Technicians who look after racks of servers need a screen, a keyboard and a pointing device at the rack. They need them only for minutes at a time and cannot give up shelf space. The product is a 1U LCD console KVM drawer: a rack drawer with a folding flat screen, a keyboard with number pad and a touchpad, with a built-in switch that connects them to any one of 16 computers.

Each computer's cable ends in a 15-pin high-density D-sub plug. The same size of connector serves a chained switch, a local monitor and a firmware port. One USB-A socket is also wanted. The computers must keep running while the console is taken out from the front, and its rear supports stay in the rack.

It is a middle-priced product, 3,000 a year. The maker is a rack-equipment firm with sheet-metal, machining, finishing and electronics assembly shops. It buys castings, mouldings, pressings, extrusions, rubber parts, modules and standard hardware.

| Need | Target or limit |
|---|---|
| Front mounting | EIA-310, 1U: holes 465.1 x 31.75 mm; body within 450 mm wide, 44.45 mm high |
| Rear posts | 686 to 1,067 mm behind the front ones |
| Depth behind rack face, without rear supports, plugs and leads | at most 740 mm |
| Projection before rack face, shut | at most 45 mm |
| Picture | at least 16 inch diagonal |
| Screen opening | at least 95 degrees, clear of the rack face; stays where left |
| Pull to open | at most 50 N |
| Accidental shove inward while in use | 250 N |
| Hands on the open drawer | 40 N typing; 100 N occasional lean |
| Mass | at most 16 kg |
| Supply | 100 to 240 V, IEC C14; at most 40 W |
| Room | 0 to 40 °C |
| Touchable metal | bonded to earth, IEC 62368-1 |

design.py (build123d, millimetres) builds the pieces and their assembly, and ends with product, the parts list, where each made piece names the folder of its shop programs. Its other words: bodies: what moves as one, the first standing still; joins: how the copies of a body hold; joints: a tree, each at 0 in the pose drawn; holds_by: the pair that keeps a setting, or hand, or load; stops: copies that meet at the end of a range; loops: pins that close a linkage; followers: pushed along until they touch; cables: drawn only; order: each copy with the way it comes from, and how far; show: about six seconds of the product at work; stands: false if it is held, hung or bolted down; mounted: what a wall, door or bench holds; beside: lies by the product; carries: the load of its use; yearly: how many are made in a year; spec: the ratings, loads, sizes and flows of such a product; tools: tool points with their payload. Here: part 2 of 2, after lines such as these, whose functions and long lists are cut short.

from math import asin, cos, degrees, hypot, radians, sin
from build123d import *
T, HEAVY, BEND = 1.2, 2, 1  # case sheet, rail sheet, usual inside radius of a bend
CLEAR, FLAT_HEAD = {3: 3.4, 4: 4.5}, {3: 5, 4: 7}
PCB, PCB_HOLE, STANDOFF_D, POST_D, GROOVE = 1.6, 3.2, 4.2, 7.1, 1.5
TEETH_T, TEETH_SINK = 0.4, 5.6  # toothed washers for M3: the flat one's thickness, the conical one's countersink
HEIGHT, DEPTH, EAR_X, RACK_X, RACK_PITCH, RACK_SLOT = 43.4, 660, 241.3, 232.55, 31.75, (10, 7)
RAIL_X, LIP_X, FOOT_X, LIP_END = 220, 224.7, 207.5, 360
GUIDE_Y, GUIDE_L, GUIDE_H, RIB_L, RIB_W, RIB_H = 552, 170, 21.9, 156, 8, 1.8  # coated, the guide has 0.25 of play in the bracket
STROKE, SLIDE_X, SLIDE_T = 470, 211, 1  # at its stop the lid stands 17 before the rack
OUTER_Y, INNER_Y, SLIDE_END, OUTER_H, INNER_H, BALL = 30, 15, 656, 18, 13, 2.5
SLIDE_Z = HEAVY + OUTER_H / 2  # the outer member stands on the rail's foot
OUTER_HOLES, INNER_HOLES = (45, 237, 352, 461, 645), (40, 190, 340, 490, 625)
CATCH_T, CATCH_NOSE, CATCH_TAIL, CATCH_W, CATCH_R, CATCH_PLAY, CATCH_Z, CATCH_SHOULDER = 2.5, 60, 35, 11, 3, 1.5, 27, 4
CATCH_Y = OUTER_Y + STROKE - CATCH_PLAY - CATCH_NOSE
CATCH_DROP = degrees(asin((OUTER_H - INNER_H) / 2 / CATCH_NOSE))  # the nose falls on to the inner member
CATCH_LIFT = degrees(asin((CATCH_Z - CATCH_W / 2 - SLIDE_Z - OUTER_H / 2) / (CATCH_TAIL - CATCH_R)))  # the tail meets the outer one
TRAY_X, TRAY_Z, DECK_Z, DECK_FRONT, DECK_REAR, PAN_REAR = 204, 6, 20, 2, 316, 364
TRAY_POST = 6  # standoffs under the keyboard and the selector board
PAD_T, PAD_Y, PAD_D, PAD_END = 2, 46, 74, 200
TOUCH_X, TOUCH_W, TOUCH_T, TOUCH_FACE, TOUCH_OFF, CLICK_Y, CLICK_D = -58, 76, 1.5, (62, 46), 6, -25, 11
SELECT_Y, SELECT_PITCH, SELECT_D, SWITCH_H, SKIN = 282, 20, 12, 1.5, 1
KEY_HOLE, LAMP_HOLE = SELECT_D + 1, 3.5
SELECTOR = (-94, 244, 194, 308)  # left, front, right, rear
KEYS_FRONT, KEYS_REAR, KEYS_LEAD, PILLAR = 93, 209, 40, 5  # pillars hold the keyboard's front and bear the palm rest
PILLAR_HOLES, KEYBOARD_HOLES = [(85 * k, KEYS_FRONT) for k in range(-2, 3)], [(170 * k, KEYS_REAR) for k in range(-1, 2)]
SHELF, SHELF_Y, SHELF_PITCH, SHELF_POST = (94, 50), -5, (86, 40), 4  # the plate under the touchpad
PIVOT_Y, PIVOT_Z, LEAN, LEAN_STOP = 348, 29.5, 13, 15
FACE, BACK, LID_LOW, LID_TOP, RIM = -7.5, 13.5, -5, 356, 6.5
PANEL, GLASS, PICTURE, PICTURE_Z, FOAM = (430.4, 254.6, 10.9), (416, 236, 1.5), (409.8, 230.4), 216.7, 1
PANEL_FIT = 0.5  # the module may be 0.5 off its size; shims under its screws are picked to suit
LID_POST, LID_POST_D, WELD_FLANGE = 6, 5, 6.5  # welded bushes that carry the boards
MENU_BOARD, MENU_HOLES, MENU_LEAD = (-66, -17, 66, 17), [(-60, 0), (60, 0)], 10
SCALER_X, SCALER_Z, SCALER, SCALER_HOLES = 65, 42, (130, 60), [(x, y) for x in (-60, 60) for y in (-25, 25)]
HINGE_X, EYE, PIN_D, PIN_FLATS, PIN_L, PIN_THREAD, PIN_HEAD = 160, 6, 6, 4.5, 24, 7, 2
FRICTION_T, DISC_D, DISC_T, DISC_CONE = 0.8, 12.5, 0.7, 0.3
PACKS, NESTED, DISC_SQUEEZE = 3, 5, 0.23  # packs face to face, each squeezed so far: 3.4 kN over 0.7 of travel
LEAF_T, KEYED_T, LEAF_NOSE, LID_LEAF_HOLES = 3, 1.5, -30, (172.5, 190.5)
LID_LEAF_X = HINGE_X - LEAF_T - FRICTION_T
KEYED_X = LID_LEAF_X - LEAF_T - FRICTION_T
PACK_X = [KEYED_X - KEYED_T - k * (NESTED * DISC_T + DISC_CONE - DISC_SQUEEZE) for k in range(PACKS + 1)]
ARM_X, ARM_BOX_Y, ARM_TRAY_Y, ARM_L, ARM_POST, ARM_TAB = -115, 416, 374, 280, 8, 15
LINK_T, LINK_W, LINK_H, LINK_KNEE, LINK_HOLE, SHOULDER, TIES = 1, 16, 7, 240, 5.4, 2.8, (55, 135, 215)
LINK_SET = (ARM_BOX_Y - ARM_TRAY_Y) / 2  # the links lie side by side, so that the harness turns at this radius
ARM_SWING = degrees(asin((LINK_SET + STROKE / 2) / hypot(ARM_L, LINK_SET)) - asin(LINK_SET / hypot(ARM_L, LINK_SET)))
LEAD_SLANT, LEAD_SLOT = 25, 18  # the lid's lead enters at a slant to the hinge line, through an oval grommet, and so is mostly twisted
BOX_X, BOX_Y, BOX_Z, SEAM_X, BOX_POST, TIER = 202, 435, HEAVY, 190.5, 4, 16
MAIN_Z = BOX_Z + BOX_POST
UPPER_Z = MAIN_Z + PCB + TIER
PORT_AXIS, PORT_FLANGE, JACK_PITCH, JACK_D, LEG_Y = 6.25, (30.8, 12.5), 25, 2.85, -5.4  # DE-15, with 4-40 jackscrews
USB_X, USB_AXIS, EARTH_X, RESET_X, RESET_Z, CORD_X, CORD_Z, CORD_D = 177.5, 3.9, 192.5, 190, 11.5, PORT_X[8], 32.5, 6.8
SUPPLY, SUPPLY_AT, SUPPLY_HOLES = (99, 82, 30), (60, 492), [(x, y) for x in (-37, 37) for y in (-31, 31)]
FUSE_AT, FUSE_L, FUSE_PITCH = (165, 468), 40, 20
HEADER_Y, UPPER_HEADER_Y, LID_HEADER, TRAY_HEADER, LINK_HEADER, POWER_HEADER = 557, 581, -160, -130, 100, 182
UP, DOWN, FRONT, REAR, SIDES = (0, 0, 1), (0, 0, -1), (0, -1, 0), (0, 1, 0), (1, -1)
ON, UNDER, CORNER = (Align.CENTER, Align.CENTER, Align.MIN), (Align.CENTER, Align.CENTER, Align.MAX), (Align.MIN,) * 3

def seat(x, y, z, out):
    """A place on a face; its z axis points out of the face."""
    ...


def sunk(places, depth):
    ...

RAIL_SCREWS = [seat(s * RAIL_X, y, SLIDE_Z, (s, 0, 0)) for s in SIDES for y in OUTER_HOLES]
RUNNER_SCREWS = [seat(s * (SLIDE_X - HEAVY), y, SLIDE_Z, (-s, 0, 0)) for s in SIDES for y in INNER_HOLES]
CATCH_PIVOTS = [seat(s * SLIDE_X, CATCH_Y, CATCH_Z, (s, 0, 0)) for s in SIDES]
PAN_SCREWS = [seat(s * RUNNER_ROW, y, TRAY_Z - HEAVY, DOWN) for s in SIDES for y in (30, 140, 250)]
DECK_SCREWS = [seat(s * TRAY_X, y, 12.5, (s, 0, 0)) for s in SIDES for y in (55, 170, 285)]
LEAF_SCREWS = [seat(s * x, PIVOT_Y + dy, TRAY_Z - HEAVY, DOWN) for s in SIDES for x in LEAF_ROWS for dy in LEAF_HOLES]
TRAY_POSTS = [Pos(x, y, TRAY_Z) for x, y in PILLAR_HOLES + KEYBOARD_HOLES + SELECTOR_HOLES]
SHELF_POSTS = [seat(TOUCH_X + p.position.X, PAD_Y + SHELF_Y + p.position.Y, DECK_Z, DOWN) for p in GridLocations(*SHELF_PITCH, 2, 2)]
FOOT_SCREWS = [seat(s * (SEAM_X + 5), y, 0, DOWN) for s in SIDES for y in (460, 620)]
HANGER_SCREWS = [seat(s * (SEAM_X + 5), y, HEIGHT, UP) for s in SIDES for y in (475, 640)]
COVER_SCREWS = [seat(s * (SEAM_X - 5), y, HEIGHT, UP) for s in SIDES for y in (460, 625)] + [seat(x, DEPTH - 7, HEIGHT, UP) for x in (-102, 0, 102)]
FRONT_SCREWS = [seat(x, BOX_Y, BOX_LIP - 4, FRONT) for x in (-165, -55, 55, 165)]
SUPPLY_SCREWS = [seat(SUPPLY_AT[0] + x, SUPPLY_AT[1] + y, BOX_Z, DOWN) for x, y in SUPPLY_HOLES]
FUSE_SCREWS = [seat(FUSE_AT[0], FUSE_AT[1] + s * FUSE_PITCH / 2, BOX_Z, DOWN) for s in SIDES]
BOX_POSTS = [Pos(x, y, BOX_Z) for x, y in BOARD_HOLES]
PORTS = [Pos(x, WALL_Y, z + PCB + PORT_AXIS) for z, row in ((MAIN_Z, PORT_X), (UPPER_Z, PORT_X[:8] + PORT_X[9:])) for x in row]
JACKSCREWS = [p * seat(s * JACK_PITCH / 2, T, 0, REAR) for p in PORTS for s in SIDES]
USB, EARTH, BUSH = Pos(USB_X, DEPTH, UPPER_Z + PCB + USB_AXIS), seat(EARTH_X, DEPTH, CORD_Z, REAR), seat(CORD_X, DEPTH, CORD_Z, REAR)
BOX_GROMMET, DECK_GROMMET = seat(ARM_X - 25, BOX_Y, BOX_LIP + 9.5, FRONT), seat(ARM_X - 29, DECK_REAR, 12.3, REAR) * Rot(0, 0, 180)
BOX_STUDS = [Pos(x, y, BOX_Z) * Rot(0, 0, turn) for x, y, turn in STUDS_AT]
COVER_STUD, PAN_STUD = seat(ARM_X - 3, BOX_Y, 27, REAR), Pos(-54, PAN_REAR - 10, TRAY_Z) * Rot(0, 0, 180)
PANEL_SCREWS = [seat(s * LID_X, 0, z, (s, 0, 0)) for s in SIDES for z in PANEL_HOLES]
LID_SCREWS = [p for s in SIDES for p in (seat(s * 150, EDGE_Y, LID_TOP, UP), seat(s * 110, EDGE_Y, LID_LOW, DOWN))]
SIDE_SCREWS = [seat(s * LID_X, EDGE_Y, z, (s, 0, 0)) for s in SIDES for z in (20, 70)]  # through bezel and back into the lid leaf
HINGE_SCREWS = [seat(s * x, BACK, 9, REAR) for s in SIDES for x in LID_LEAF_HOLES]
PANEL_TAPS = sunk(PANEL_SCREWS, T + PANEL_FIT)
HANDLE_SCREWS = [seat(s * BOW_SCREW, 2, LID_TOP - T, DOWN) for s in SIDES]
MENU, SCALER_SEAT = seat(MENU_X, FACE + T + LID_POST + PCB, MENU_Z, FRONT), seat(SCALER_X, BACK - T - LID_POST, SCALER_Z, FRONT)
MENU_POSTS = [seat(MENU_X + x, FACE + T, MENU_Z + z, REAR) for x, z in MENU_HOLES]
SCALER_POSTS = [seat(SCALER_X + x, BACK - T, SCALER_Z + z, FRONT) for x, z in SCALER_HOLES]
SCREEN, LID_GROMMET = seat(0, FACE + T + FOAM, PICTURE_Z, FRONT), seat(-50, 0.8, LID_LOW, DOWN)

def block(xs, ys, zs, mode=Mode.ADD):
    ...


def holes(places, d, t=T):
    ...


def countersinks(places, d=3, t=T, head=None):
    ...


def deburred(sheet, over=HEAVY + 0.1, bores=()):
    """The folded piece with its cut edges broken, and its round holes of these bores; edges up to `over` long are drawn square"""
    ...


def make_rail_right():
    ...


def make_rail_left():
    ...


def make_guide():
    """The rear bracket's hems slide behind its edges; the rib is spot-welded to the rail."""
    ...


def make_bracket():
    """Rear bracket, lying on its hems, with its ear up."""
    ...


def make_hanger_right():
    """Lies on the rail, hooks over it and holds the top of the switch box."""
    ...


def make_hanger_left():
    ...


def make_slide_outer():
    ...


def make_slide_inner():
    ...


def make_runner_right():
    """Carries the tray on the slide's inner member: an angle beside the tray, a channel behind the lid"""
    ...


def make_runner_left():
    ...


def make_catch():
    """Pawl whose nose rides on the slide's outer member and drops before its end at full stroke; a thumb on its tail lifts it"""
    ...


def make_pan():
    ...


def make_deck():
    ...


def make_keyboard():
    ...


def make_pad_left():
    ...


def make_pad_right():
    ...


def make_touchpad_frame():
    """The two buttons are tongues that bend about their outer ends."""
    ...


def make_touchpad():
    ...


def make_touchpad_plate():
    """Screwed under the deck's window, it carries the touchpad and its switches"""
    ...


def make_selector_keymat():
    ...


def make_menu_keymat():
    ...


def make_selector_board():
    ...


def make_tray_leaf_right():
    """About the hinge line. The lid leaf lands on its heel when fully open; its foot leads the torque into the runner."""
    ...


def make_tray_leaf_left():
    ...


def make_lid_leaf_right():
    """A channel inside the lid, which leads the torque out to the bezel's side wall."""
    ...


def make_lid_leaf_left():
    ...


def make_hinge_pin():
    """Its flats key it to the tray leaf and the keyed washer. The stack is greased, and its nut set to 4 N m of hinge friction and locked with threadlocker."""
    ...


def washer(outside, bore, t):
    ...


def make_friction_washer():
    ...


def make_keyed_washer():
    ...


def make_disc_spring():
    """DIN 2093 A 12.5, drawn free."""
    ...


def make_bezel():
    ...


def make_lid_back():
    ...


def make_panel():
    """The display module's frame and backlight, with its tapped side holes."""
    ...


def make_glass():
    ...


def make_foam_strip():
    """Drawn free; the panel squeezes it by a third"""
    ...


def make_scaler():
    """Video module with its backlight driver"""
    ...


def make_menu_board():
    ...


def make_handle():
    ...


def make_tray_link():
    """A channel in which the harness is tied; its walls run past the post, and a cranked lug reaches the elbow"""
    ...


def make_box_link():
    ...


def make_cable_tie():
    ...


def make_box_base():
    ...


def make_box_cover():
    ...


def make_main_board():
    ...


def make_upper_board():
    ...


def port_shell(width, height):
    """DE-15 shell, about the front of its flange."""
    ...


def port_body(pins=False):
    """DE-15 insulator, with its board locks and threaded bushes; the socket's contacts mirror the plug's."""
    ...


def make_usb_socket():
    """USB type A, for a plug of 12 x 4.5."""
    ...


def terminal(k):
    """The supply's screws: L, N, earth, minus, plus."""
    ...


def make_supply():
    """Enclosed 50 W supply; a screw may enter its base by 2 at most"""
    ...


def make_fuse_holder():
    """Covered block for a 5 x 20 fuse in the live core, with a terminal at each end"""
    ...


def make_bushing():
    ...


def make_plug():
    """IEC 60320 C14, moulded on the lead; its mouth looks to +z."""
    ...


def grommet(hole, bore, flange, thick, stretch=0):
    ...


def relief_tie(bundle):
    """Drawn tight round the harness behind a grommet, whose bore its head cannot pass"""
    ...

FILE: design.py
def screw(d, length, head=None):
    """A pan head of (diameter, height), or a small flat head."""
    with BuildPart() as part:
        Cylinder(d / 2, length, align=UNDER)
        if head:
            Cylinder(head[0] / 2, head[1], align=ON)
            fillet(part.edges().sort_by(Axis.Z)[-1], head[1] / 2)
        else:
            Cone(d / 2, FLAT_HEAD[d] / 2, (FLAT_HEAD[d] - d) / 2, align=UNDER)
        with Locations((0, 0, head[1] if head else 0)), PolarLocations(0, 2, angular_range=180):
            Box(0.85 * d, 0.2 * d, 0.4 * d, align=UNDER, mode=Mode.SUBTRACT)
    return part.part

def toothed_screw(length):
    """M3 pan head with a captive toothed washer, which bites through to the metal; its teeth left off"""
    with BuildPart() as part:
        with Locations((0, 0, TEETH_T)):
            add(screw(3, length, (5.6, 2.4)))
        Cylinder(3, TEETH_T, align=ON)
    return part.part


def make_foot_washer():
    """DIN 6798 V; its teeth left off"""
    with BuildPart() as cone:
        Cone(0, TEETH_SINK / 2, TEETH_SINK / 2, align=UNDER)
        countersinks([Location()], t=TEETH_SINK)
    return cone.part


def shoulder_screw(shoulder):
    with BuildPart() as pivot:
        with Locations((0, 0, shoulder)):
            add(screw(4, shoulder + 4, (9, 2)))
        Cylinder(2.5, shoulder, align=ON)
    return pivot.part


def nut(flats, height, d, depth=None, stud=0):
    """A hexagon nut, or a pillar with a stud."""
    with BuildPart() as part:
        with BuildSketch():
            RegularPolygon(flats / 2, 6, major_radius=False)
        extrude(amount=height)
        holes([Pos(0, 0, height)], d, depth or height)
        if stud:
            Cylinder(d / 2, stud, align=UNDER)
    return part.part


def make_clinch_nut():
    with BuildPart() as clinch:
        Cylinder(3.95, 2, align=ON)
        Cylinder(LINK_HOLE / 2, 0.9, align=UNDER)
        Hole(2)
    return clinch.part


def make_earth_stud():
    with BuildPart() as stud:
        Cylinder(2, 10, align=ON)
    return stud.part


def make_weld_bush():
    with BuildPart() as bush:
        Cylinder(WELD_FLANGE / 2, 0.8, align=ON)
        Cylinder(LID_POST_D / 2, LID_POST, align=ON)
        holes([Pos(0, 0, LID_POST)], 3, 4.5)
    return bush.part


def make_ring_terminal():
    with BuildPart() as ring:
        add(washer(8, 4.3, 0.75))
        block((3, 9), (-1.4, 1.4), (0, 0.75))
        with Locations(seat(7, 0, 2.15, (1, 0, 0))):
            Cylinder(2.15, 10, align=ON)
    return ring.part


# ---- Places
HINGE_LINE = Pos(0, PIVOT_Y, PIVOT_Z)
LID = HINGE_LINE * Rot(-LEAN, 0, 0)
LID_LEAD = LID * LID_GROMMET * Pos(0, 0, -GROOVE / 2) * Rot(0, LEAD_SLANT - 90, 180)
CATCHES = [seat(s * (SLIDE_X + 1 + CATCH_T / 2), CATCH_Y, CATCH_Z, (1, 0, 0)) for s in SIDES]
BOX_LINK = Pos(ARM_X, ARM_BOX_Y, BOX_Z + ARM_POST + 1)
TRAY_LINK = BOX_LINK * Pos(0, -2 * LINK_SET, LINK_T + 1)
ELBOW = BOX_LINK * Pos(ARM_L, -LINK_SET)
PIVOTS = [BOX_LINK * Pos(0, 0, -1), ELBOW * Pos(0, 0, LINK_T), TRAY_LINK * Pos(0, 0, -1)]
SUPPLY_SEAT, FUSE = Pos(*SUPPLY_AT, BOX_Z + T), Pos(*FUSE_AT, BOX_Z + T)
STUDS = [*BOX_STUDS, COVER_STUD, PAN_STUD]
LUGS = sunk(STUDS, -T - 0.5)
PLUG = Pos(-55, DEPTH + 110, 11) * Rot(0, 0, -120) * Rot(90, 0, 0)
PILLARS, TRAY_SCREWS = (sunk(posts, -TRAY_POST - PCB) for posts in (TRAY_POSTS[:len(PILLAR_HOLES)], TRAY_POSTS[len(PILLAR_HOLES):]))
SHELF_SCREWS = sunk(SHELF_POSTS, -SHELF_POST - T)
MENU_SCREWS, SCALER_SCREWS = ([LID * p for p in sunk(posts, -LID_POST - PCB)] for posts in (MENU_POSTS, SCALER_POSTS))
SPACERS, BOARD_SCREWS = sunk(BOX_POSTS, -BOX_POST - PCB), sunk(BOX_POSTS, BOX_Z - UPPER_Z - PCB)


def stack(x, inward=1):
    """The same place on both hinge pins."""
    return [HINGE_LINE * seat(s * x, 0, 0, (-s * inward, 0, 0)) for s in SIDES]


def disc_places():
    """Every other pack is turned over."""
    return [p for n in range(PACKS) for k in range(NESTED) for p in stack(PACK_X[n] - k * DISC_T - n % 2 * (DISC_T + DISC_CONE), (-1) ** n)]


def both_sides(z):
    return [Pos(0, 0, z) * Rot(0, turn, 0) for turn in (0, 180)]


def copies(piece, places, on=Location()):
    return [on * place * piece for place in places]


if __name__ == "__main__":
    flat3, flat4, pan3 = screw(3, 5), screw(4, 5), screw(3, 5, (5.6, 2.4))
    socket_shell, socket_body = port_shell(17.1, 7.9), port_body()
    assembly = Compound(children=[
        Location() * deburred(make_rail_right()),  # Right rail
        Location() * deburred(make_rail_left()),  # Left rail
        *copies(deburred(make_guide()), [seat(s * (RAIL_X + RIB_H + T), GUIDE_Y, HEIGHT / 2, (-s, 0, 0)) for s in SIDES]),  # Bracket guide
        *copies(deburred(make_bracket()), [Pos(-160, DEPTH + y, 0) for y in (145, 195)]),  # Rear bracket
        Location() * deburred(make_hanger_right()),  # Right hanger
        Location() * deburred(make_hanger_left()),  # Left hanger
        *copies(make_slide_outer(), both_sides(SLIDE_Z)),  # Slide outer member
        *copies(make_slide_inner(), both_sides(SLIDE_Z)),  # Slide inner member
        *copies(flat4, RAIL_SCREWS),  # Rail screw
        *copies(flat4, RUNNER_SCREWS),  # Runner screw
        *copies(make_foot_washer(), FOOT_SCREWS),  # Foot washer
        *copies(flat3, FOOT_SCREWS),  # Foot screw
        *copies(flat3, HANGER_SCREWS),  # Hanger screw
        Location() * make_runner_right(),  # Right runner
        Location() * make_runner_left(),  # Left runner

        *copies(washer(10, 5.3, 1), CATCH_PIVOTS),  # Catch washer
        *copies(make_catch(), CATCHES),  # Lock-out catch
        *copies(shoulder_screw(CATCH_SHOULDER), CATCH_PIVOTS),  # Catch screw
        Location() * make_pan(),  # Tray pan
        Location() * deburred(make_deck(), over=4, bores=(KEY_HOLE, LAMP_HOLE)),  # Deck
        *copies(toothed_screw(6), PAN_SCREWS),  # Pan screw

        *copies(flat3, DECK_SCREWS),  # Deck screw
        *copies(washer(STANDOFF_D, 3, TRAY_POST), TRAY_POSTS),  # Tray standoff
        *copies(pan3, TRAY_SCREWS),  # Tray screw
        *copies(nut(5.5, PILLAR, 3, 3, 6), PILLARS),  # Deck pillar
        Pos(0, 0, TRAY_Z + TRAY_POST) * make_keyboard(),  # Keyboard
        Pos(0, 0, TRAY_Z + TRAY_POST) * make_selector_board(),  # Selector board
        Pos(0, SELECT_Y, TRAY_Z + TRAY_POST + PCB) * make_selector_keymat(),  # Selector keymat
        Pos(TOUCH_X, PAD_Y, DECK_Z) * make_touchpad_frame(),  # Touchpad frame
        Pos(TOUCH_X, PAD_Y, DECK_Z) * make_touchpad(),  # Touchpad
        *copies(washer(STANDOFF_D, 3, SHELF_POST), SHELF_POSTS),  # Deck standoff
        Pos(TOUCH_X, PAD_Y + SHELF_Y, DECK_Z - SHELF_POST) * make_touchpad_plate(),  # Touchpad plate
        *copies(pan3, SHELF_SCREWS),  # Touchpad screw
        Pos((TOUCH_X - TOUCH_W / 2 - 1 - PAD_END) / 2, PAD_Y, DECK_Z) * make_pad_left(),  # Left palm pad
        Pos((TOUCH_X + TOUCH_W / 2 + 1 + PAD_END) / 2, PAD_Y, DECK_Z) * make_pad_right(),  # Right palm pad
        DECK_GROMMET * grommet(6, 4, 9, 1.5),  # Deck grommet
        DECK_GROMMET * Pos(0, 0, -GROOVE - 1.5) * relief_tie(4),  # Deck tie
        HINGE_LINE * make_tray_leaf_right(),  # Right tray leaf
        HINGE_LINE * make_tray_leaf_left(),  # Left tray leaf
        *copies(toothed_screw(6), LEAF_SCREWS),  # Leaf screw
        *copies(make_hinge_pin(), stack(HINGE_X, -1)),  # Hinge pin
        *copies(make_friction_washer(), stack(HINGE_X - LEAF_T) + stack(LID_LEAF_X - LEAF_T)),  # Friction washer
        *copies(make_keyed_washer(), stack(KEYED_X)),  # Keyed washer
        *copies(make_disc_spring(), disc_places()),  # Disc spring
        *copies(nut(10, 3, PIN_D), stack(PACK_X[-1])),  # Hinge nut
        LID * make_lid_leaf_right(),  # Right lid leaf
        LID * make_lid_leaf_left(),  # Left lid leaf
        *copies(flat3, HINGE_SCREWS, LID),  # Hinge screw
        LID * deburred(make_bezel(), over=4),  # Bezel
        LID * make_lid_back(),  # Lid back
        *copies(flat3, LID_SCREWS, LID),  # Lid screw
        *copies(screw(3, 6), SIDE_SCREWS, LID),  # Side screw
        LID * make_panel(),  # LCD panel
        LID * SCREEN * make_glass(),  # LCD screen
        *copies(washer(6, 3.1, PANEL_FIT), PANEL_TAPS, LID),  # Panel shim
        *copies(flat3, PANEL_SCREWS, LID),  # Panel screw
        *copies(make_foam_strip(), [seat(0, FACE + T, PICTURE_Z + s * (PICTURE[1] / 2 + 7.5), REAR) for s in SIDES], LID),  # Foam strip
        LID * Pos(0, HANDLE_SCREWS[0].position.Y, LID_TOP) * make_handle(),  # Handle
        *copies(toothed_screw(8), HANDLE_SCREWS, LID),  # Handle screw
        *copies(make_weld_bush(), MENU_POSTS, LID),  # Menu standoff
        LID * MENU * make_menu_board(),  # Menu board
        LID * MENU * Pos(0, 0, PCB) * make_menu_keymat(),  # Menu keymat
        *copies(pan3, MENU_SCREWS),  # Menu screw
        *copies(make_weld_bush(), SCALER_POSTS, LID),  # Scaler standoff
        LID * SCALER_SEAT * make_scaler(),  # Scaler
        *copies(pan3, SCALER_SCREWS),  # Scaler screw
        LID * LID_GROMMET * grommet(8, 5, 12, 1.8, LEAD_SLOT),  # Lid grommet
        LID_LEAD * Pos(0, 0, -13.5) * relief_tie(5),  # Lid tie
        BOX_LINK * make_box_link(),  # Box link
        TRAY_LINK * make_tray_link(),  # Tray link
        *copies(make_cable_tie(), [link * Pos(x, 0, 0) for link in (BOX_LINK, TRAY_LINK) for x in TIES]),  # Cable tie
        Pos(ARM_X, ARM_BOX_Y, BOX_Z) * washer(POST_D, 4, ARM_POST),  # Box post
        Pos(ARM_X, ARM_TRAY_Y, TRAY_Z) * washer(POST_D, 4, PIVOTS[2].position.Z - TRAY_Z),  # Tray post
        ELBOW * Rot(180, 0, 0) * make_clinch_nut(),  # Elbow nut
        *copies(washer(10, 5.3, 1), PIVOTS),  # Pivot washer
        *copies(washer(10, 5.3, 0.5), sunk(PIVOTS, -1 - LINK_T)),  # Wave washer
        *copies(shoulder_screw(SHOULDER), [PIVOTS[0], PIVOTS[1] * Pos(0, 0, 0.9 - LINK_T), PIVOTS[2]]),  # Pivot screw
        Location() * deburred(make_box_base(), over=20),  # Box base
        Location() * deburred(make_box_cover()),  # Box cover
        *copies(flat3, COVER_SCREWS + FRONT_SCREWS),  # Cover screw
        BOX_GROMMET * grommet(14, 10, 18, 2),  # Box grommet
        BOX_GROMMET * Pos(0, 0, -GROOVE - 2) * relief_tie(9),  # Box tie
        *copies(washer(STANDOFF_D, 3, BOX_POST), BOX_POSTS),  # Box standoff
        Pos(0, 0, MAIN_Z) * make_main_board(),  # Main board
        *copies(nut(5.5, TIER, 3, 6, 5), SPACERS),  # Board spacer
        Pos(0, 0, UPPER_Z) * make_upper_board(),  # Upper board
        *copies(pan3, BOARD_SCREWS),  # Board screw
        *copies(socket_shell, PORTS[:8] + PORTS[9:18]),  # Port shell
        *copies(socket_body, PORTS[:8] + PORTS[9:18]),  # Port socket
        PORTS[8] * socket_shell,  # Monitor shell
        PORTS[8] * socket_body,  # Monitor socket
        PORTS[18] * port_shell(18.7, 9.2),  # Firmware shell
        PORTS[18] * port_body(pins=True),  # Firmware plug
        *copies(nut(4.75, 4.8, JACK_D, 4, 6), JACKSCREWS),  # Jackscrew
        USB * make_usb_socket(),  # USB socket
        EARTH * washer(12, 4.3, 1),  # Earth washer
        EARTH * Pos(0, 0, 1) * screw(4, 6, (8, 3.1)),  # Earth screw
        SUPPLY_SEAT * make_supply(),  # Power supply
        *copies(screw(3, 3), SUPPLY_SCREWS),  # Supply screw
        FUSE * make_fuse_holder(),  # Fuse holder
        *copies(flat3, FUSE_SCREWS),  # Fuse holder screw
        *copies(make_earth_stud(), STUDS),  # Earth stud
        *copies(washer(8, 4.3, 0.5), sunk(STUDS, -T)),  # Toothed washer
        *copies(make_ring_terminal(), LUGS),  # Ring terminal
        *copies(nut(7, 3.2, 4), sunk(LUGS, -0.75)),  # Earth nut
        BUSH * make_bushing(),  # Cord bushing
        PLUG * make_plug(),  # Mains plug
    ])


# ---- Product
def made(name, material, finish, **more):
    return {name: {"folder": name.lower().replace(" ", "_").replace("-", "_"), "material": material, "finish": finish, **more}}


def bought(names, what, finish="zinc steel", material="steel", **more):
    return {name: {"bought": what, "finish": finish, "material": material, **more} for name in names.split(", ")}


def thread(d, z0, z1, male=False, pitch=None, at=Location()):
    return {"male": male, "d": d, "pitch": pitch or {3: 0.5, 4: 0.7, JACK_D: 0.635}[d], "from": point(at, 0, 0, z0), "to": point(at, 0, 0, z1)}


def point(place, x=0, y=0, z=0):
    return [round(v, 3) for v in (place * Pos(x, y, z)).position]


def way(place, x=0, y=0, z=1):
    return point(Rot(*place.orientation), x, y, z)


def each(name, numbers):
    return [f"{name}-{k}" for k in (range(1, numbers + 1) if isinstance(numbers, int) else numbers)]


def put(names, source=UP, travel=60):
    return {"put": names.split(", ") if isinstance(names, str) else names, "from": list(source), "travel": travel}


def tied(*names):
    return {"put": list(names), "in_place": "tied"}


def driven(name, places, on=Location(), only=None):
    """Steps that put screws and bushes in along their own axes, one step for each direction."""
    steps = {}
    for k, place in enumerate(places, 1):
        if only is None or k in only:
            steps.setdefault(tuple(way(on * place)), []).append(f"{name}-{k}")
    return [put(names, source, 14) for source, names in steps.items()]


def half(places, n):
    return range(n * len(places) // 2 + 1, (n + 1) * len(places) // 2 + 1)


def side_steps(n, hand):
    out, inward = (SIDES[n], 0, 0), (-SIDES[n], 0, 0)
    return [{"group": f"{hand} runner", "steps": [put(f"{hand} runner-1"), *[put(f"{name}-{n + 1}", out) for name in ("Catch washer", "Lock-out catch", "Catch screw")]]},
            {"group": f"{hand} side", "steps": [
                put(f"{hand} rail-1"), put(f"Bracket guide-{n + 1}", out), put(f"Slide outer member-{n + 1}, Slide inner member-{n + 1}", inward),
                *driven("Rail screw", RAIL_SCREWS, only=half(RAIL_SCREWS, n)), put(f"@{hand} runner", inward),
                *driven("Runner screw", RUNNER_SCREWS, only=half(RUNNER_SCREWS, n))]}]


def hinge_steps(n, hand):
    out, inward = (SIDES[n], 0, 0), (-SIDES[n], 0, 0)
    row = [f"Friction washer-{n + 3}", f"Keyed washer-{n + 1}", *each("Disc spring", range(n + 1, 2 * PACKS * NESTED + 1, 2)), f"Hinge nut-{n + 1}"]
    return {"group": f"{hand} hinge", "steps": [
        put(f"{hand} tray leaf-1"), put(f"Hinge pin-{n + 1}", out, 25), put(f"Friction washer-{n + 1}", inward),
        {"put": [f"{hand} lid leaf-1"], "path": [[-SIDES[n] * PIN_L, 0, 0], [0, 0, 40]]}, *[put(name, inward) for name in row]]}


def earth_steps(*numbers):
    return [step for name in ("Toothed washer", "Ring terminal", "Earth nut") for step in driven(name, STUDS, only=numbers)]


def board_steps(board, ports, more):
    pairs = [f"Port shell-{k}, Port socket-{k}" for k in ports] + more
    return {"group": board, "steps": [put(f"{board}-1"), *[put(pair, UP, 20) for pair in pairs]]}


def cable(d, finish, *through):
    return {"d": d, "finish": finish, "through": [[body, list(at), list(heading)] for body, at, heading in through]}


def lug_end(k, into=1):
    """Where an earth lead leaves its ring terminal, or enters it."""
    return "tray" if STUDS[k] is PAN_STUD else "frame", point(LUGS[k], 16, 0, 2.15), way(LUGS[k], -into, 0, 0)


def from_header(x):
    return [("frame", (x, HEADER_Y, MAIN_Z + PCB + 8), UP), ("frame", (x, HEADER_Y - 20, MAIN_Z + PCB + 28), FRONT)]


def harness(d, finish, gate, lane, box_end, *tray_end):
    """Through the box's grommet, along both links and over the three pivots, with a free loop at each; `lane` counts toward the other link."""
    turn, over, slant = LINK_SET - lane, LINK_H + 3, cos(radians(45))
    along = [(28, lane, over, (1, 0, -0.2)), *[(x, lane, LINK_T + d / 2, ACROSS) for x in TIES[::2]], (ARM_L - LINK_SET, lane, over - 3, (1, 0, 0.1)),
             (ARM_L - LINK_SET + turn * slant, LINK_SET - turn * slant, over - 2, (1, 1, 0))]
    return cable(d, finish, *box_end, *[("frame", point(BOX_GROMMET, *gate, z), FRONT) for z in (-12, -1)],
                 ("frame", point(BOX_GROMMET, gate[0] + (20 + lane) * (1 - slant), gate[1], (20 + lane) * slant - 1), (1, -1, 0)),
                 *[("box link", point(BOX_LINK, x, -y, z), (u, -v, w)) for x, y, z, (u, v, w) in along],
                 *[("tray link", point(TRAY_LINK, x, y, z), (-u, -v, -w)) for x, y, z, (u, v, w) in along[::-1]], *tray_end)


def tray_bend(lane, radius, *angles):
    """Places on the turn from the tray link down into the trough under the hinge line."""
    centre = Pos(ARM_X - 4, ARM_TRAY_Y + lane - radius, 21)
    return [("tray", point(centre * Rot(0, 0, a), 0, radius, -10 * sin(radians(a / 2))), way(Rot(0, 0, a), -1, 0, -4 * cos(radians(a / 2)) / radius)) for a in angles]


BLACK, STEEL, STRONG = "black paint", "steel DC01", "structural steel S355"
TRAY_FLOOR, ACROSS, LID_REAR, LID_FRONT = TRAY_Z + TRAY_POST + PCB, (1, 0, 0), way(LID, 0, 1, 0), way(LID, 0, -1, 0)
SLIDE = f"two-member ball slide {OUTER_H} x 640, opens {STROKE}, with hold-in detent 20 N, 20 kg"  # made to order
LCD = "18.5 inch LCD module 1366 x 768, LED backlight, 12 V 14 W"
HD15, FIRMWARE = "HD15 socket, right angle", "HD15 plug, right angle"
HANDS = ("right", "left")
BUSHES = [thread(JACK_D, -0.5, -6, at=seat(s * JACK_PITCH / 2, 0, 0, REAR)) for s in SIDES]
SPLIT = (CORD_X + 30, SUPPLY_AT[1] + 25, CORD_Z)  # the lead's sheath ends here
TERMINALS = [point(SUPPLY_SEAT * Pos(terminal(k)), z=1.2) for k in range(5)]

product = {
    "name": "1U LCD console with 16-port KVM switch",
    "yearly": 3000,
    "pieces": {
        **{k: v for name in ("Right rail", "Left rail", "Bracket guide", "Rear bracket", "Right hanger", "Left hanger", "Tray pan",
                             "Deck", "Bezel", "Lid back", "Box link", "Tray link", "Box base", "Box cover") for k, v in made(name, STEEL, BLACK).items()},
        **made("Right runner", STRONG, BLACK), **made("Left runner", STRONG, BLACK),
        **{k: v for name in ("Right tray leaf", "Left tray leaf", "Right lid leaf", "Left lid leaf") for k, v in made(name, STRONG, "nickel").items()},
        **made("Keyed washer", "spring steel", "nickel"),
        **made("Hinge pin", "alloy steel 42CrMo4", "nickel", threads=[thread(PIN_D, PIN_THREAD - PIN_L, -PIN_L, True, 1)]),
        **made("Friction washer", "phosphor bronze", "phosphor bronze"),
        **made("Lock-out catch", "stainless steel 304", "stainless steel"),
        **made("Touchpad plate", "galvanised steel DX51D", "zinc steel"),
        **made("Handle", "zinc", "chrome"),
        **made("Touchpad frame", "ABS", "black plastic"),
        **made("Left palm pad", "rubber EPDM", "#2b2c2c rubber"), **made("Right palm pad", "rubber EPDM", "#2b2c2c rubber"),

        **made("Selector keymat", "silicone", "#3a3b3d rubber"), **made("Menu keymat", "silicone", "#3a3b3d rubber"),
        **made("Foam strip", "foam", "black foam"),
        **{k: v for name in ("Main board", "Upper board", "Selector board", "Menu board") for k, v in made(name, "FR4", "green").items()},
        **bought("Slide outer member", SLIDE, grams=150, threads=[thread(4, 0, -2.4, at=seat(RAIL_X - HEAVY, y, 0, ACROSS)) for y in OUTER_HOLES]),
        **bought("Slide inner member", SLIDE, grams=110, threads=[thread(4, 0, 2.4, at=seat(SLIDE_X, y, 0, ACROSS)) for y in INNER_HOLES]),
        **bought("LCD panel", LCD, grams=950, threads=[thread(3, 0, -4.5, at=p) for p in PANEL_TAPS]),
        **bought("LCD screen", LCD, "#141416 plastic", "glass", grams=350),
        **bought("Scaler", "VGA to LVDS controller module with backlight driver, 12 V 3 W", "green plastic", "FR4", grams=45),
        **bought("Keyboard", "low-profile keyboard module with number pad, PS/2, 5 V 0.1 W", "#77787a plastic", "ABS", grams=320),
        **bought("Touchpad", "touchpad module with two switches, PS/2, 5 V 0.1 W", "#6d7886 plastic", "FR4", grams=15),

        **bought("Power supply", "enclosed power supply 12 V 50 W, 4.2 A, 99 x 82 x 30", "aluminium", "aluminium", grams=230,
                 threads=[thread(3, 0, 2, at=Pos(x, y)) for x, y in SUPPLY_HOLES]),
        **bought("Fuse holder", "covered fuse holder 5 x 20, with fuse T 2 A 250 V", "black plastic", "PBT-GF30 V0", grams=12,
                 threads=[thread(3, 0, 5, at=Pos(0, s * FUSE_PITCH / 2)) for s in SIDES]),
        **bought("Port shell", HD15, "nickel", grams=1.6), **bought("Port socket", HD15, "black plastic", "PBT-GF30 V0", grams=5, threads=BUSHES),
        **bought("Monitor shell", HD15 + ", blue", "nickel", grams=1.6), **bought("Monitor socket", HD15 + ", blue", "#2a62c9 plastic", "PBT-GF30 V0", grams=5, threads=BUSHES),
        **bought("Firmware shell", FIRMWARE, "nickel", grams=1.6), **bought("Firmware plug", FIRMWARE, "black plastic", "PBT-GF30 V0", grams=5, threads=BUSHES),
        **bought("Jackscrew", "D-sub jackscrew 4-40", "nickel", "brass", threads=[thread(JACK_D, 0, -6, True), thread(JACK_D, 4.8, 0.8)]),
        **bought("USB socket", "USB type A socket, right angle", "nickel", grams=2),
        **bought("Mains plug", "IEC C14 plug 250 V 10 A, moulded on a 3-core lead", "black plastic", "PVC", grams=30),
        **bought("Cord bushing", "strain relief bushing, hole 12 x 10.8, round cord 6.8", "black plastic", "PA6"),
        **{k: v for name, size in (("Box grommet", "a 14 mm hole, 14 x 10"), ("Lid grommet", "an oval hole 26 x 8, bore 23 x 5"), ("Deck grommet", "a 6 mm hole, 6 x 4"))
           for k, v in bought(name, f"rubber grommet for {size}, 1.5 mm panel", "black rubber", "rubber", flexible=True).items()},
        **bought("Cable tie", "cable tie 2.5 x 100", "black plastic", "PA6", flexible=True),
        **bought("Box tie, Lid tie, Deck tie", "cable tie 2.5 x 100", "black plastic", "PA6"),
        **bought("Rail screw, Runner screw", "small flat-head screw M4 x 5, with locking patch", "blackened steel", threads=[thread(4, -1.5, -5, True)]),
        **bought("Hanger screw, Deck screw, Lid screw, Panel screw, Cover screw, Fuse holder screw",
                 "small flat-head screw M3 x 5, with locking patch", "blackened steel", threads=[thread(3, -1, -5, True)]),
        **bought("Side screw", "small flat-head screw M3 x 6, with locking patch", "blackened steel", threads=[thread(3, -1, -6, True)]),
        **bought("Supply screw", "small flat-head screw M3 x 3", "blackened steel", threads=[thread(3, -1, -3, True)]),
        **bought("Hinge screw", "small flat-head screw M3 x 5, bright, with locking patch", "nickel", threads=[thread(3, -1, -5, True)]),
        **bought("Foot screw", "small flat-head screw M3 x 5, zinc plated", threads=[thread(3, -1, -5, True)]),
        **bought("Foot washer", "countersunk toothed lock washer DIN 6798 V M3"),
        **bought("Pan screw, Leaf screw", "pan-head screw M3 x 6 with captive toothed washer", threads=[thread(3, 0, TEETH_T - 6, True)]),
        **bought("Handle screw", "pan-head screw M3 x 8 with captive toothed washer", threads=[thread(3, 0, TEETH_T - 8, True)]),
        **{name: {"bought": "ISO7045 M3x5"} for name in ("Tray screw", "Touchpad screw", "Menu screw", "Scaler screw", "Board screw")},
        "Catch washer": {"bought": "NYLON M5"}, "Wave washer": {"bought": "DIN137 M5"}, "Earth screw": {"bought": "ISO7045 M4x6"},
        "Tray standoff": {"bought": "STANDOFF M3x6"}, "Box standoff": {"bought": "STANDOFF M3x4"}, "Deck standoff": {"bought": "STANDOFF M3x4"},
        "Box post": {"bought": "STANDOFF M4x8"}, "Tray post": {"bought": "STANDOFF M4x6"},
        "Elbow nut": {"bought": "CLINCH M4"}, "Pivot washer": {"bought": "NYLON M5"}, "Hinge nut": {"bought": "ISO4035 M6"},
        "Earth stud": {"bought": "STUD M4x10"}, "Earth nut": {"bought": "ISO4032 M4"},
        **bought("Menu standoff, Scaler standoff", "stud-welding bush ISO 13918 IT, M3, 5 x 6", BLACK, threads=[thread(3, LID_POST, LID_POST - 4.5)]),
        **bought("Board spacer", "male-female hexagon standoff M3 x 16 + 5", "brass", "brass", threads=[thread(3, 0, -5, True), thread(3, TIER, TIER - 6)]),
        **bought("Deck pillar", "male-female hexagon standoff M3 x 5 + 6", "brass", "brass", threads=[thread(3, 0, -6, True), thread(3, PILLAR, PILLAR - 3)]),
        **bought("Pivot screw", f"low-head shoulder screw 5 x {SHOULDER}, M4, with locking patch", threads=[thread(4, 0, -4, True)]),
        **bought("Catch screw", f"low-head shoulder screw 5 x {CATCH_SHOULDER}, M4, with locking patch", threads=[thread(4, 0, -4, True)]),
        **bought("Disc spring", "disc spring DIN 2093 A, 12.5 x 6.2 x 0.7, 660 N", material="spring steel", flexible=True),
        **bought("Earth washer", "large washer ISO 7093 M4"), **bought("Toothed washer", "toothed lock washer DIN 6798 M4"),
        **bought("Panel shim", f"shim ring DIN 988, 3 x 6 x {PANEL_FIT}"), **bought("Ring terminal", "insulated crimp ring terminal M4", "tin", "copper"),
    },
    "bodies": {
        "frame": ["Right rail-1"],
        # the friction washers are free to turn with either leaf
        "tray": [c for name, n in (
            ("Tray pan", 1), ("Deck", 1), ("Slide inner member", 2), ("Right runner", 1), ("Left runner", 1), ("Runner screw", len(RUNNER_SCREWS)),
            ("Catch washer", 2), ("Catch screw", 2), ("Pan screw", len(PAN_SCREWS)), ("Deck screw", len(DECK_SCREWS)), ("Tray standoff", len(TRAY_POSTS)),
            ("Deck pillar", len(PILLARS)), ("Deck standoff", 4), ("Touchpad plate", 1), ("Touchpad screw", 4),
            ("Earth stud", [6]), ("Toothed washer", [6]), ("Ring terminal", [6]), ("Earth nut", [6]),
            ("Tray screw", len(TRAY_SCREWS)), ("Keyboard", 1), ("Selector board", 1), ("Selector keymat", 1), ("Touchpad frame", 1), ("Touchpad", 1),
            ("Left palm pad", 1), ("Right palm pad", 1), ("Deck grommet", 1), ("Deck tie", 1), ("Right tray leaf", 1), ("Left tray leaf", 1),
            ("Leaf screw", len(LEAF_SCREWS)), ("Hinge pin", 2),
            ("Friction washer", 4), ("Keyed washer", 2), ("Disc spring", 2 * PACKS * NESTED), ("Hinge nut", 2), ("Tray post", 1), ("Pivot washer", [3]),
            ("Wave washer", [3]), ("Pivot screw", [3])) for c in each(name, n)],
        "lid": [c for name, n in (
            ("Bezel", 1), ("Lid back", 1), ("Right lid leaf", 1), ("Left lid leaf", 1), ("Hinge screw", 4), ("Lid screw", len(LID_SCREWS)), ("LCD panel", 1), ("LCD screen", 1),
            ("Side screw", 4), ("Panel shim", 4), ("Panel screw", 4), ("Foam strip", 2), ("Handle", 1), ("Handle screw", 2), ("Menu standoff", len(MENU_POSTS)), ("Menu board", 1), ("Menu keymat", 1),
            ("Menu screw", len(MENU_POSTS)), ("Scaler standoff", 4), ("Scaler", 1), ("Scaler screw", 4), ("Lid grommet", 1), ("Lid tie", 1)) for c in each(name, n)],
        "box link": ["Box link-1", *each("Cable tie", 3), "Elbow nut-1", "Pivot washer-2", "Wave washer-2", "Pivot screw-2"],
        "tray link": ["Tray link-1", *each("Cable tie", [4, 5, 6])],
        "right catch": ["Lock-out catch-1"], "left catch": ["Lock-out catch-2"],
    },
    "joins": [
        ["Bracket guide-1", "Right rail-1", "weld"], ["Bracket guide-2", "Left rail-1", "weld"],  # spot welds along the rib
        *[[c, "Bezel-1", "weld"] for c in each("Menu standoff", 2)], *[[c, "Lid back-1", "weld"] for c in each("Scaler standoff", 4)],
        # self-clinching parts
        *[[c, host, "press"] for name, n, host in (
            ("Tray standoff", len(TRAY_POSTS), "Tray pan-1"), ("Tray post", 1, "Tray pan-1"), ("Box standoff", len(BOX_POSTS), "Box base-1"), ("Box post", 1, "Box base-1"),
            ("Earth stud", 4, "Box base-1"), ("Earth stud", [5], "Box cover-1"), ("Earth stud", [6], "Tray pan-1"), ("Deck standoff", 4, "Deck-1"),
            ("Elbow nut", 1, "Box link-1")) for c in each(name, n)],
        *[[c, "Main board-1", "solder"] for c in each("Port socket", 9) + ["Monitor socket-1"]],
        *[[c, "Upper board-1", "solder"] for c in each("Port socket", range(10, 18)) + ["Firmware plug-1", "USB socket-1"]],
        *[[c, "Deck-1", "glue"] for c in ("Left palm pad-1", "Right palm pad-1", "Touchpad frame-1")],
        *[[f"Hinge nut-{k}", f"Hinge pin-{k}", "glue"] for k in (1, 2)],  # high-strength threadlocker
        ["Touchpad-1", "Touchpad plate-1", "glue"], ["Foam strip-1", "Bezel-1", "glue"], ["Foam strip-2", "Bezel-1", "glue"],
        ["Cord bushing-1", "Box base-1", "snap"], ["Box grommet-1", "Box cover-1", "snap"], ["Lid grommet-1", "Bezel-1", "snap"], ["Deck grommet-1", "Deck-1", "snap"],
        *[[f"Cable tie-{k}", "Box link-1" if k <= 3 else "Tray link-1", "tie"] for k in range(1, 7)],
    ],
    "joints": [
        {"name": "drawer", "type": "slide", "on": "frame", "moves": "tray", "at": [SLIDE_X, INNER_Y, SLIDE_Z], "axis": FRONT, "range": [0, STROKE],
         "holds_by": ["Slide outer member-1", "Slide inner member-1"]},  # the detents hold it home, the catches out, and nothing between
        {"name": "lid", "type": "hinge", "on": "tray", "moves": "lid", "at": [HINGE_X, PIVOT_Y, PIVOT_Z], "axis": ACROSS, "range": [LEAN - LEAN_STOP, 90 + LEAN],
         "holds_by": ["Friction washer-3", "Right lid leaf-1"]},  # one of four faces that the disc springs press, 8 N m in all
        {"name": "arm", "type": "hinge", "on": "frame", "moves": "box link", "at": point(PIVOTS[0]), "axis": UP, "range": [-ARM_SWING, 0]},
        {"name": "elbow", "type": "hinge", "on": "box link", "moves": "tray link", "at": point(PIVOTS[1]), "axis": UP, "range": [0, 2 * ARM_SWING]},
        *[{"name": f"{hand} catch", "type": "hinge", "on": "tray", "moves": f"{hand} catch", "at": point(place), "axis": ACROSS, "range": [-CATCH_DROP, CATCH_LIFT]}
          for hand, place in zip(HANDS, CATCHES)],
    ],
    "loops": [{"between": ["tray link", "tray"], "at": point(PIVOTS[2]), "axis": UP}],
    "followers": [{"joint": f"{hand} catch", "between": [f"Lock-out catch-{n}", f"Slide outer member-{n}"], "toward": -1} for n, hand in enumerate(HANDS, 1)],
    "stops": [{"joint": "drawer", "at": at, "between": ["Slide inner member-1", "Slide outer member-1"]} for at in (0, STROKE)] + [
        {"joint": "lid", "at": LEAN - LEAN_STOP, "between": ["Right lid leaf-1", "Right tray leaf-1"]}],  # shut, the lid lies on the soft palm pads
    "cables": [
        cable(CORD_D, "black rubber", ("frame", point(PLUG, z=-66), way(PLUG, z=-1)), ("frame", (75, DEPTH + 42, 26), (1, -0.2, 0.1)),
              ("frame", (CORD_X, DEPTH + 7, CORD_Z), FRONT), ("frame", (CORD_X, DEPTH - 12, CORD_Z), FRONT),
              ("frame", (SPLIT[0], UPPER_HEADER_Y + 8, CORD_Z), FRONT), ("frame", SPLIT, FRONT)),
        cable(2.4, "brown plastic", ("frame", SPLIT, FRONT), ("frame", point(FUSE, 0, FUSE_L / 2 - 3, 11), (0, -1, -0.5))),
        cable(2.4, "brown plastic", ("frame", point(FUSE, 0, 3 - FUSE_L / 2, 11), (-1, 0, 0.5)), ("frame", TERMINALS[0], (-1, 0, 0))),
        cable(2.4, "blue plastic", ("frame", SPLIT, FRONT), ("frame", TERMINALS[1], (-1, 0, 0))),
        cable(2.4, "green plastic", ("frame", SPLIT, FRONT), ("frame", point(STUDS[0], -12, 14, 26), REAR), ("frame", point(STUDS[0], 34, 10, 14), ACROSS),
              lug_end(0)),  # the longest core
        cable(2.4, "green plastic", ("frame", TERMINALS[2], ACROSS), lug_end(1)),
        cable(2.4, "green plastic", lug_end(2, -1), ("frame", point(STUDS[2], 16, -40, 18), FRONT), lug_end(4)),  # long enough to lay the cover aside
        *[cable(2, finish, ("frame", TERMINALS[k], ACROSS), ("frame", (137 - 4 * k, 525, 20), REAR),
                ("frame", (POWER_HEADER + 4 * (4 - k), HEADER_Y, MAIN_Z + PCB + 10), DOWN)) for k, finish in ((3, "black plastic"), (4, "red plastic"))],
        cable(3, "grey plastic", ("frame", (LINK_HEADER, HEADER_Y, MAIN_Z + PCB + 8), UP), ("frame", (LINK_HEADER, HEADER_Y + 10, 37), REAR),
              ("frame", (LINK_HEADER, UPPER_HEADER_Y, UPPER_Z + PCB + 6), DOWN)),
        harness(5, "black rubber", (2, 0), 0, from_header(LID_HEADER), *tray_bend(0, 20, 45, 90, 150, 222),
                *[("lid", point(LID_LEAD, z=z), way(LID_LEAD, z=-1)) for z in (7, -16)], ("lid", point(LID * SCALER_SEAT, -64, -10, 4), way(LID, 1, 0, 0.3))),
        harness(4, "black rubber", (-2.5, 0), 4.5, [*from_header(TRAY_HEADER), ("frame", (ARM_X - 27, BOX_Y + 55, 19), FRONT)], *tray_bend(4.5, 25, 45, 90),
                *[("tray", point(DECK_GROMMET, z=z), FRONT) for z in (6, -6)], ("tray", (SELECTOR[0] + 1, SELECT_Y, TRAY_FLOOR + 2), ACROSS)),
        harness(2.4, "green plastic", (-0.6, -3.2), -4, [lug_end(3, -1)], *tray_bend(-4, 10, 90, 200), lug_end(5)),  # bonds the drawer to the box
        cable(2, "white plastic", ("tray", (KEYS_LEAD, KEYS_REAR + 3, TRAY_FLOOR + 1), REAR), ("tray", (KEYS_LEAD, SELECTOR[1] + 1, TRAY_FLOOR + 2), REAR)),
        cable(2, "white plastic", ("tray", (TOUCH_X, PAD_Y + 20, DECK_Z - 3), (0, 1, -0.3)), ("tray", (TOUCH_X, 88, 9.5), REAR),
              ("tray", (TOUCH_X, 215, 9.5), REAR), ("tray", (TOUCH_X, SELECTOR[1] + 1, TRAY_FLOOR + 2), REAR)),
        cable(2, "white plastic", ("lid", point(LID * MENU, MENU_BOARD[2] - 1, MENU_LEAD, PCB + 2), ACROSS), ("lid", point(LID * SCALER_SEAT, -64, 10, 4), ACROSS)),
        *[cable(d, "white plastic", ("lid", point(LID * SCALER_SEAT, x, 29, 4), way(LID)), ("lid", point(LID, SCALER_X + x, 1.5, PICTURE_Z - PANEL[1] / 2), way(LID))) for d, x in ((4, 0), (2, 37))],
    ],
    # the harnesses, which bring their grommets and ties, are laid in and plugged before each housing is shut, and coating follows the welds
    "order": [
        board_steps("Main board", range(1, 10), ["Monitor shell-1, Monitor socket-1"]),
        board_steps("Upper board", range(10, 18), ["Firmware shell-1, Firmware plug-1", "USB socket-1"]),
        {"group": "box cover", "steps": [put("Box cover-1"), put("Earth stud-5", FRONT, 15), *earth_steps(5), put("Box grommet-1", DOWN, 30), tied("Box tie-1")]},
        put("Box base-1"), put([*each("Box standoff", len(BOX_POSTS)), "Box post-1", *each("Earth stud", 4)], DOWN, 15),
        {"put": ["@Main board"], "path": [[0, -20, 0], [0, 0, 10], [0, -260, 0]]}, *driven("Board spacer", SPACERS),
        {"put": ["@Upper board"], "path": [[0, -7, 0], [0, 0, 1.8], [0, -270, 0]]}, *driven("Jackscrew", JACKSCREWS),
        *driven("Board screw", BOARD_SCREWS), put("Earth washer-1", REAR), put("Earth screw-1", REAR), put("Mains plug-1"), put("Cord bushing-1", REAR),
        put("Power supply-1"), *driven("Supply screw", SUPPLY_SCREWS), put("Fuse holder-1"), *driven("Fuse holder screw", FUSE_SCREWS),
        *earth_steps(1, 2, 3, 4), put("@box cover"), *driven("Cover screw", COVER_SCREWS + FRONT_SCREWS),
        *side_steps(0, "Right"), *side_steps(1, "Left"), put("@Right side", ACROSS), put("@Left side", (-1, 0, 0)),
        *driven("Foot washer", FOOT_SCREWS), *driven("Foot screw", FOOT_SCREWS), put("Right hanger-1, Left hanger-1"), *driven("Hanger screw", HANGER_SCREWS),
        hinge_steps(0, "Right"), hinge_steps(1, "Left"),
        {"group": "back", "steps": [put("Lid back-1"), *driven("Scaler standoff", SCALER_POSTS, LID), put("Scaler-1", LID_FRONT), *driven("Scaler screw", SCALER_SCREWS),
                                    put("@Right hinge", LID_FRONT), put("@Left hinge", LID_FRONT), *driven("Hinge screw", HINGE_SCREWS, LID)]},

        {"group": "lid", "steps": [
            put("Bezel-1"), *driven("Menu standoff", MENU_POSTS, LID), put("Lid grommet-1", LID_REAR, 25), tied("Lid tie-1"), put("Handle-1", way(LID)),
            *driven("Handle screw", HANDLE_SCREWS, LID), put(each("Foam strip", 2), LID_REAR), put("LCD panel-1, LCD screen-1", LID_REAR), put(each("Panel shim", 4), LID_REAR),
            *driven("Panel screw", PANEL_SCREWS, LID), put("Menu keymat-1", LID_REAR), put("Menu board-1", LID_REAR), *driven("Menu screw", MENU_SCREWS),
            put("@back", LID_REAR), *driven("Lid screw", LID_SCREWS, LID), *driven("Side screw", SIDE_SCREWS, LID)]},
        {"group": "deck", "steps": [
            put("Deck-1"), put(each("Deck standoff", 4), UP, 15), put("Deck grommet-1", DOWN, 15), tied("Deck tie-1"), put("Touchpad plate-1", DOWN),
            *driven("Touchpad screw", SHELF_SCREWS), put("Touchpad-1"), put("Touchpad frame-1"), put("Left palm pad-1, Right palm pad-1")]},
        {"group": "tray", "steps": [
            put("Tray pan-1"), put([*each("Tray standoff", len(TRAY_POSTS)), "Tray post-1", "Earth stud-6"], DOWN, 15), *earth_steps(6),
            put("Keyboard-1, Selector board-1"), *driven("Deck pillar", PILLARS), *driven("Tray screw", TRAY_SCREWS), put("Selector keymat-1"), put("@deck"), *driven("Deck screw", DECK_SCREWS)]},
        put("@tray"), *driven("Pan screw", PAN_SCREWS),
        {"group": "arm", "steps": [put("Box link-1"), put("Elbow nut-1", DOWN), put("Pivot washer-2"), put("Tray link-1"), put("Wave washer-2"), put("Pivot screw-2"),
                                   tied(*each("Cable tie", 6))]},

        put("Pivot washer-1, Pivot washer-3"), put("@arm"), put("Wave washer-1, Wave washer-3"), put("Pivot screw-1, Pivot screw-3"),
        put("@lid"), *driven("Leaf screw", LEAF_SCREWS), put(each("Rear bracket", 2)),
    ],
    "show": [{"move": {"drawer": STROKE}, "seconds": 1.5}, {"light": True, "move": {"lid": LEAN - LEAN_STOP}, "seconds": 1},
             {"light": False, "move": {"lid": 90 + LEAN}, "seconds": 1.3}, {"move": {"drawer": 0}, "seconds": 1.3}, {"move": {"lid": 0}, "seconds": 1}],
    "carries": [{"on": ["Left palm pad-1", "Right palm pad-1"], "newtons": 100}],
    "stands": False,
    "mounted": ["Right rail-1", "Left rail-1"],  # in a rack the rear brackets carry the rails' far ends
    "beside": each("Rear bracket", 2),  # they go on from the back of the rack
    "spec": {"volts": 230, "watts": 34, "grams": 14500,
             "mates": [["Right rail-1", "rack 19 1U"], ["Mains plug-1", "C14"]],
             "swap": {"pull": FRONT, "grip": "Handle-1", "tools": True}},
}
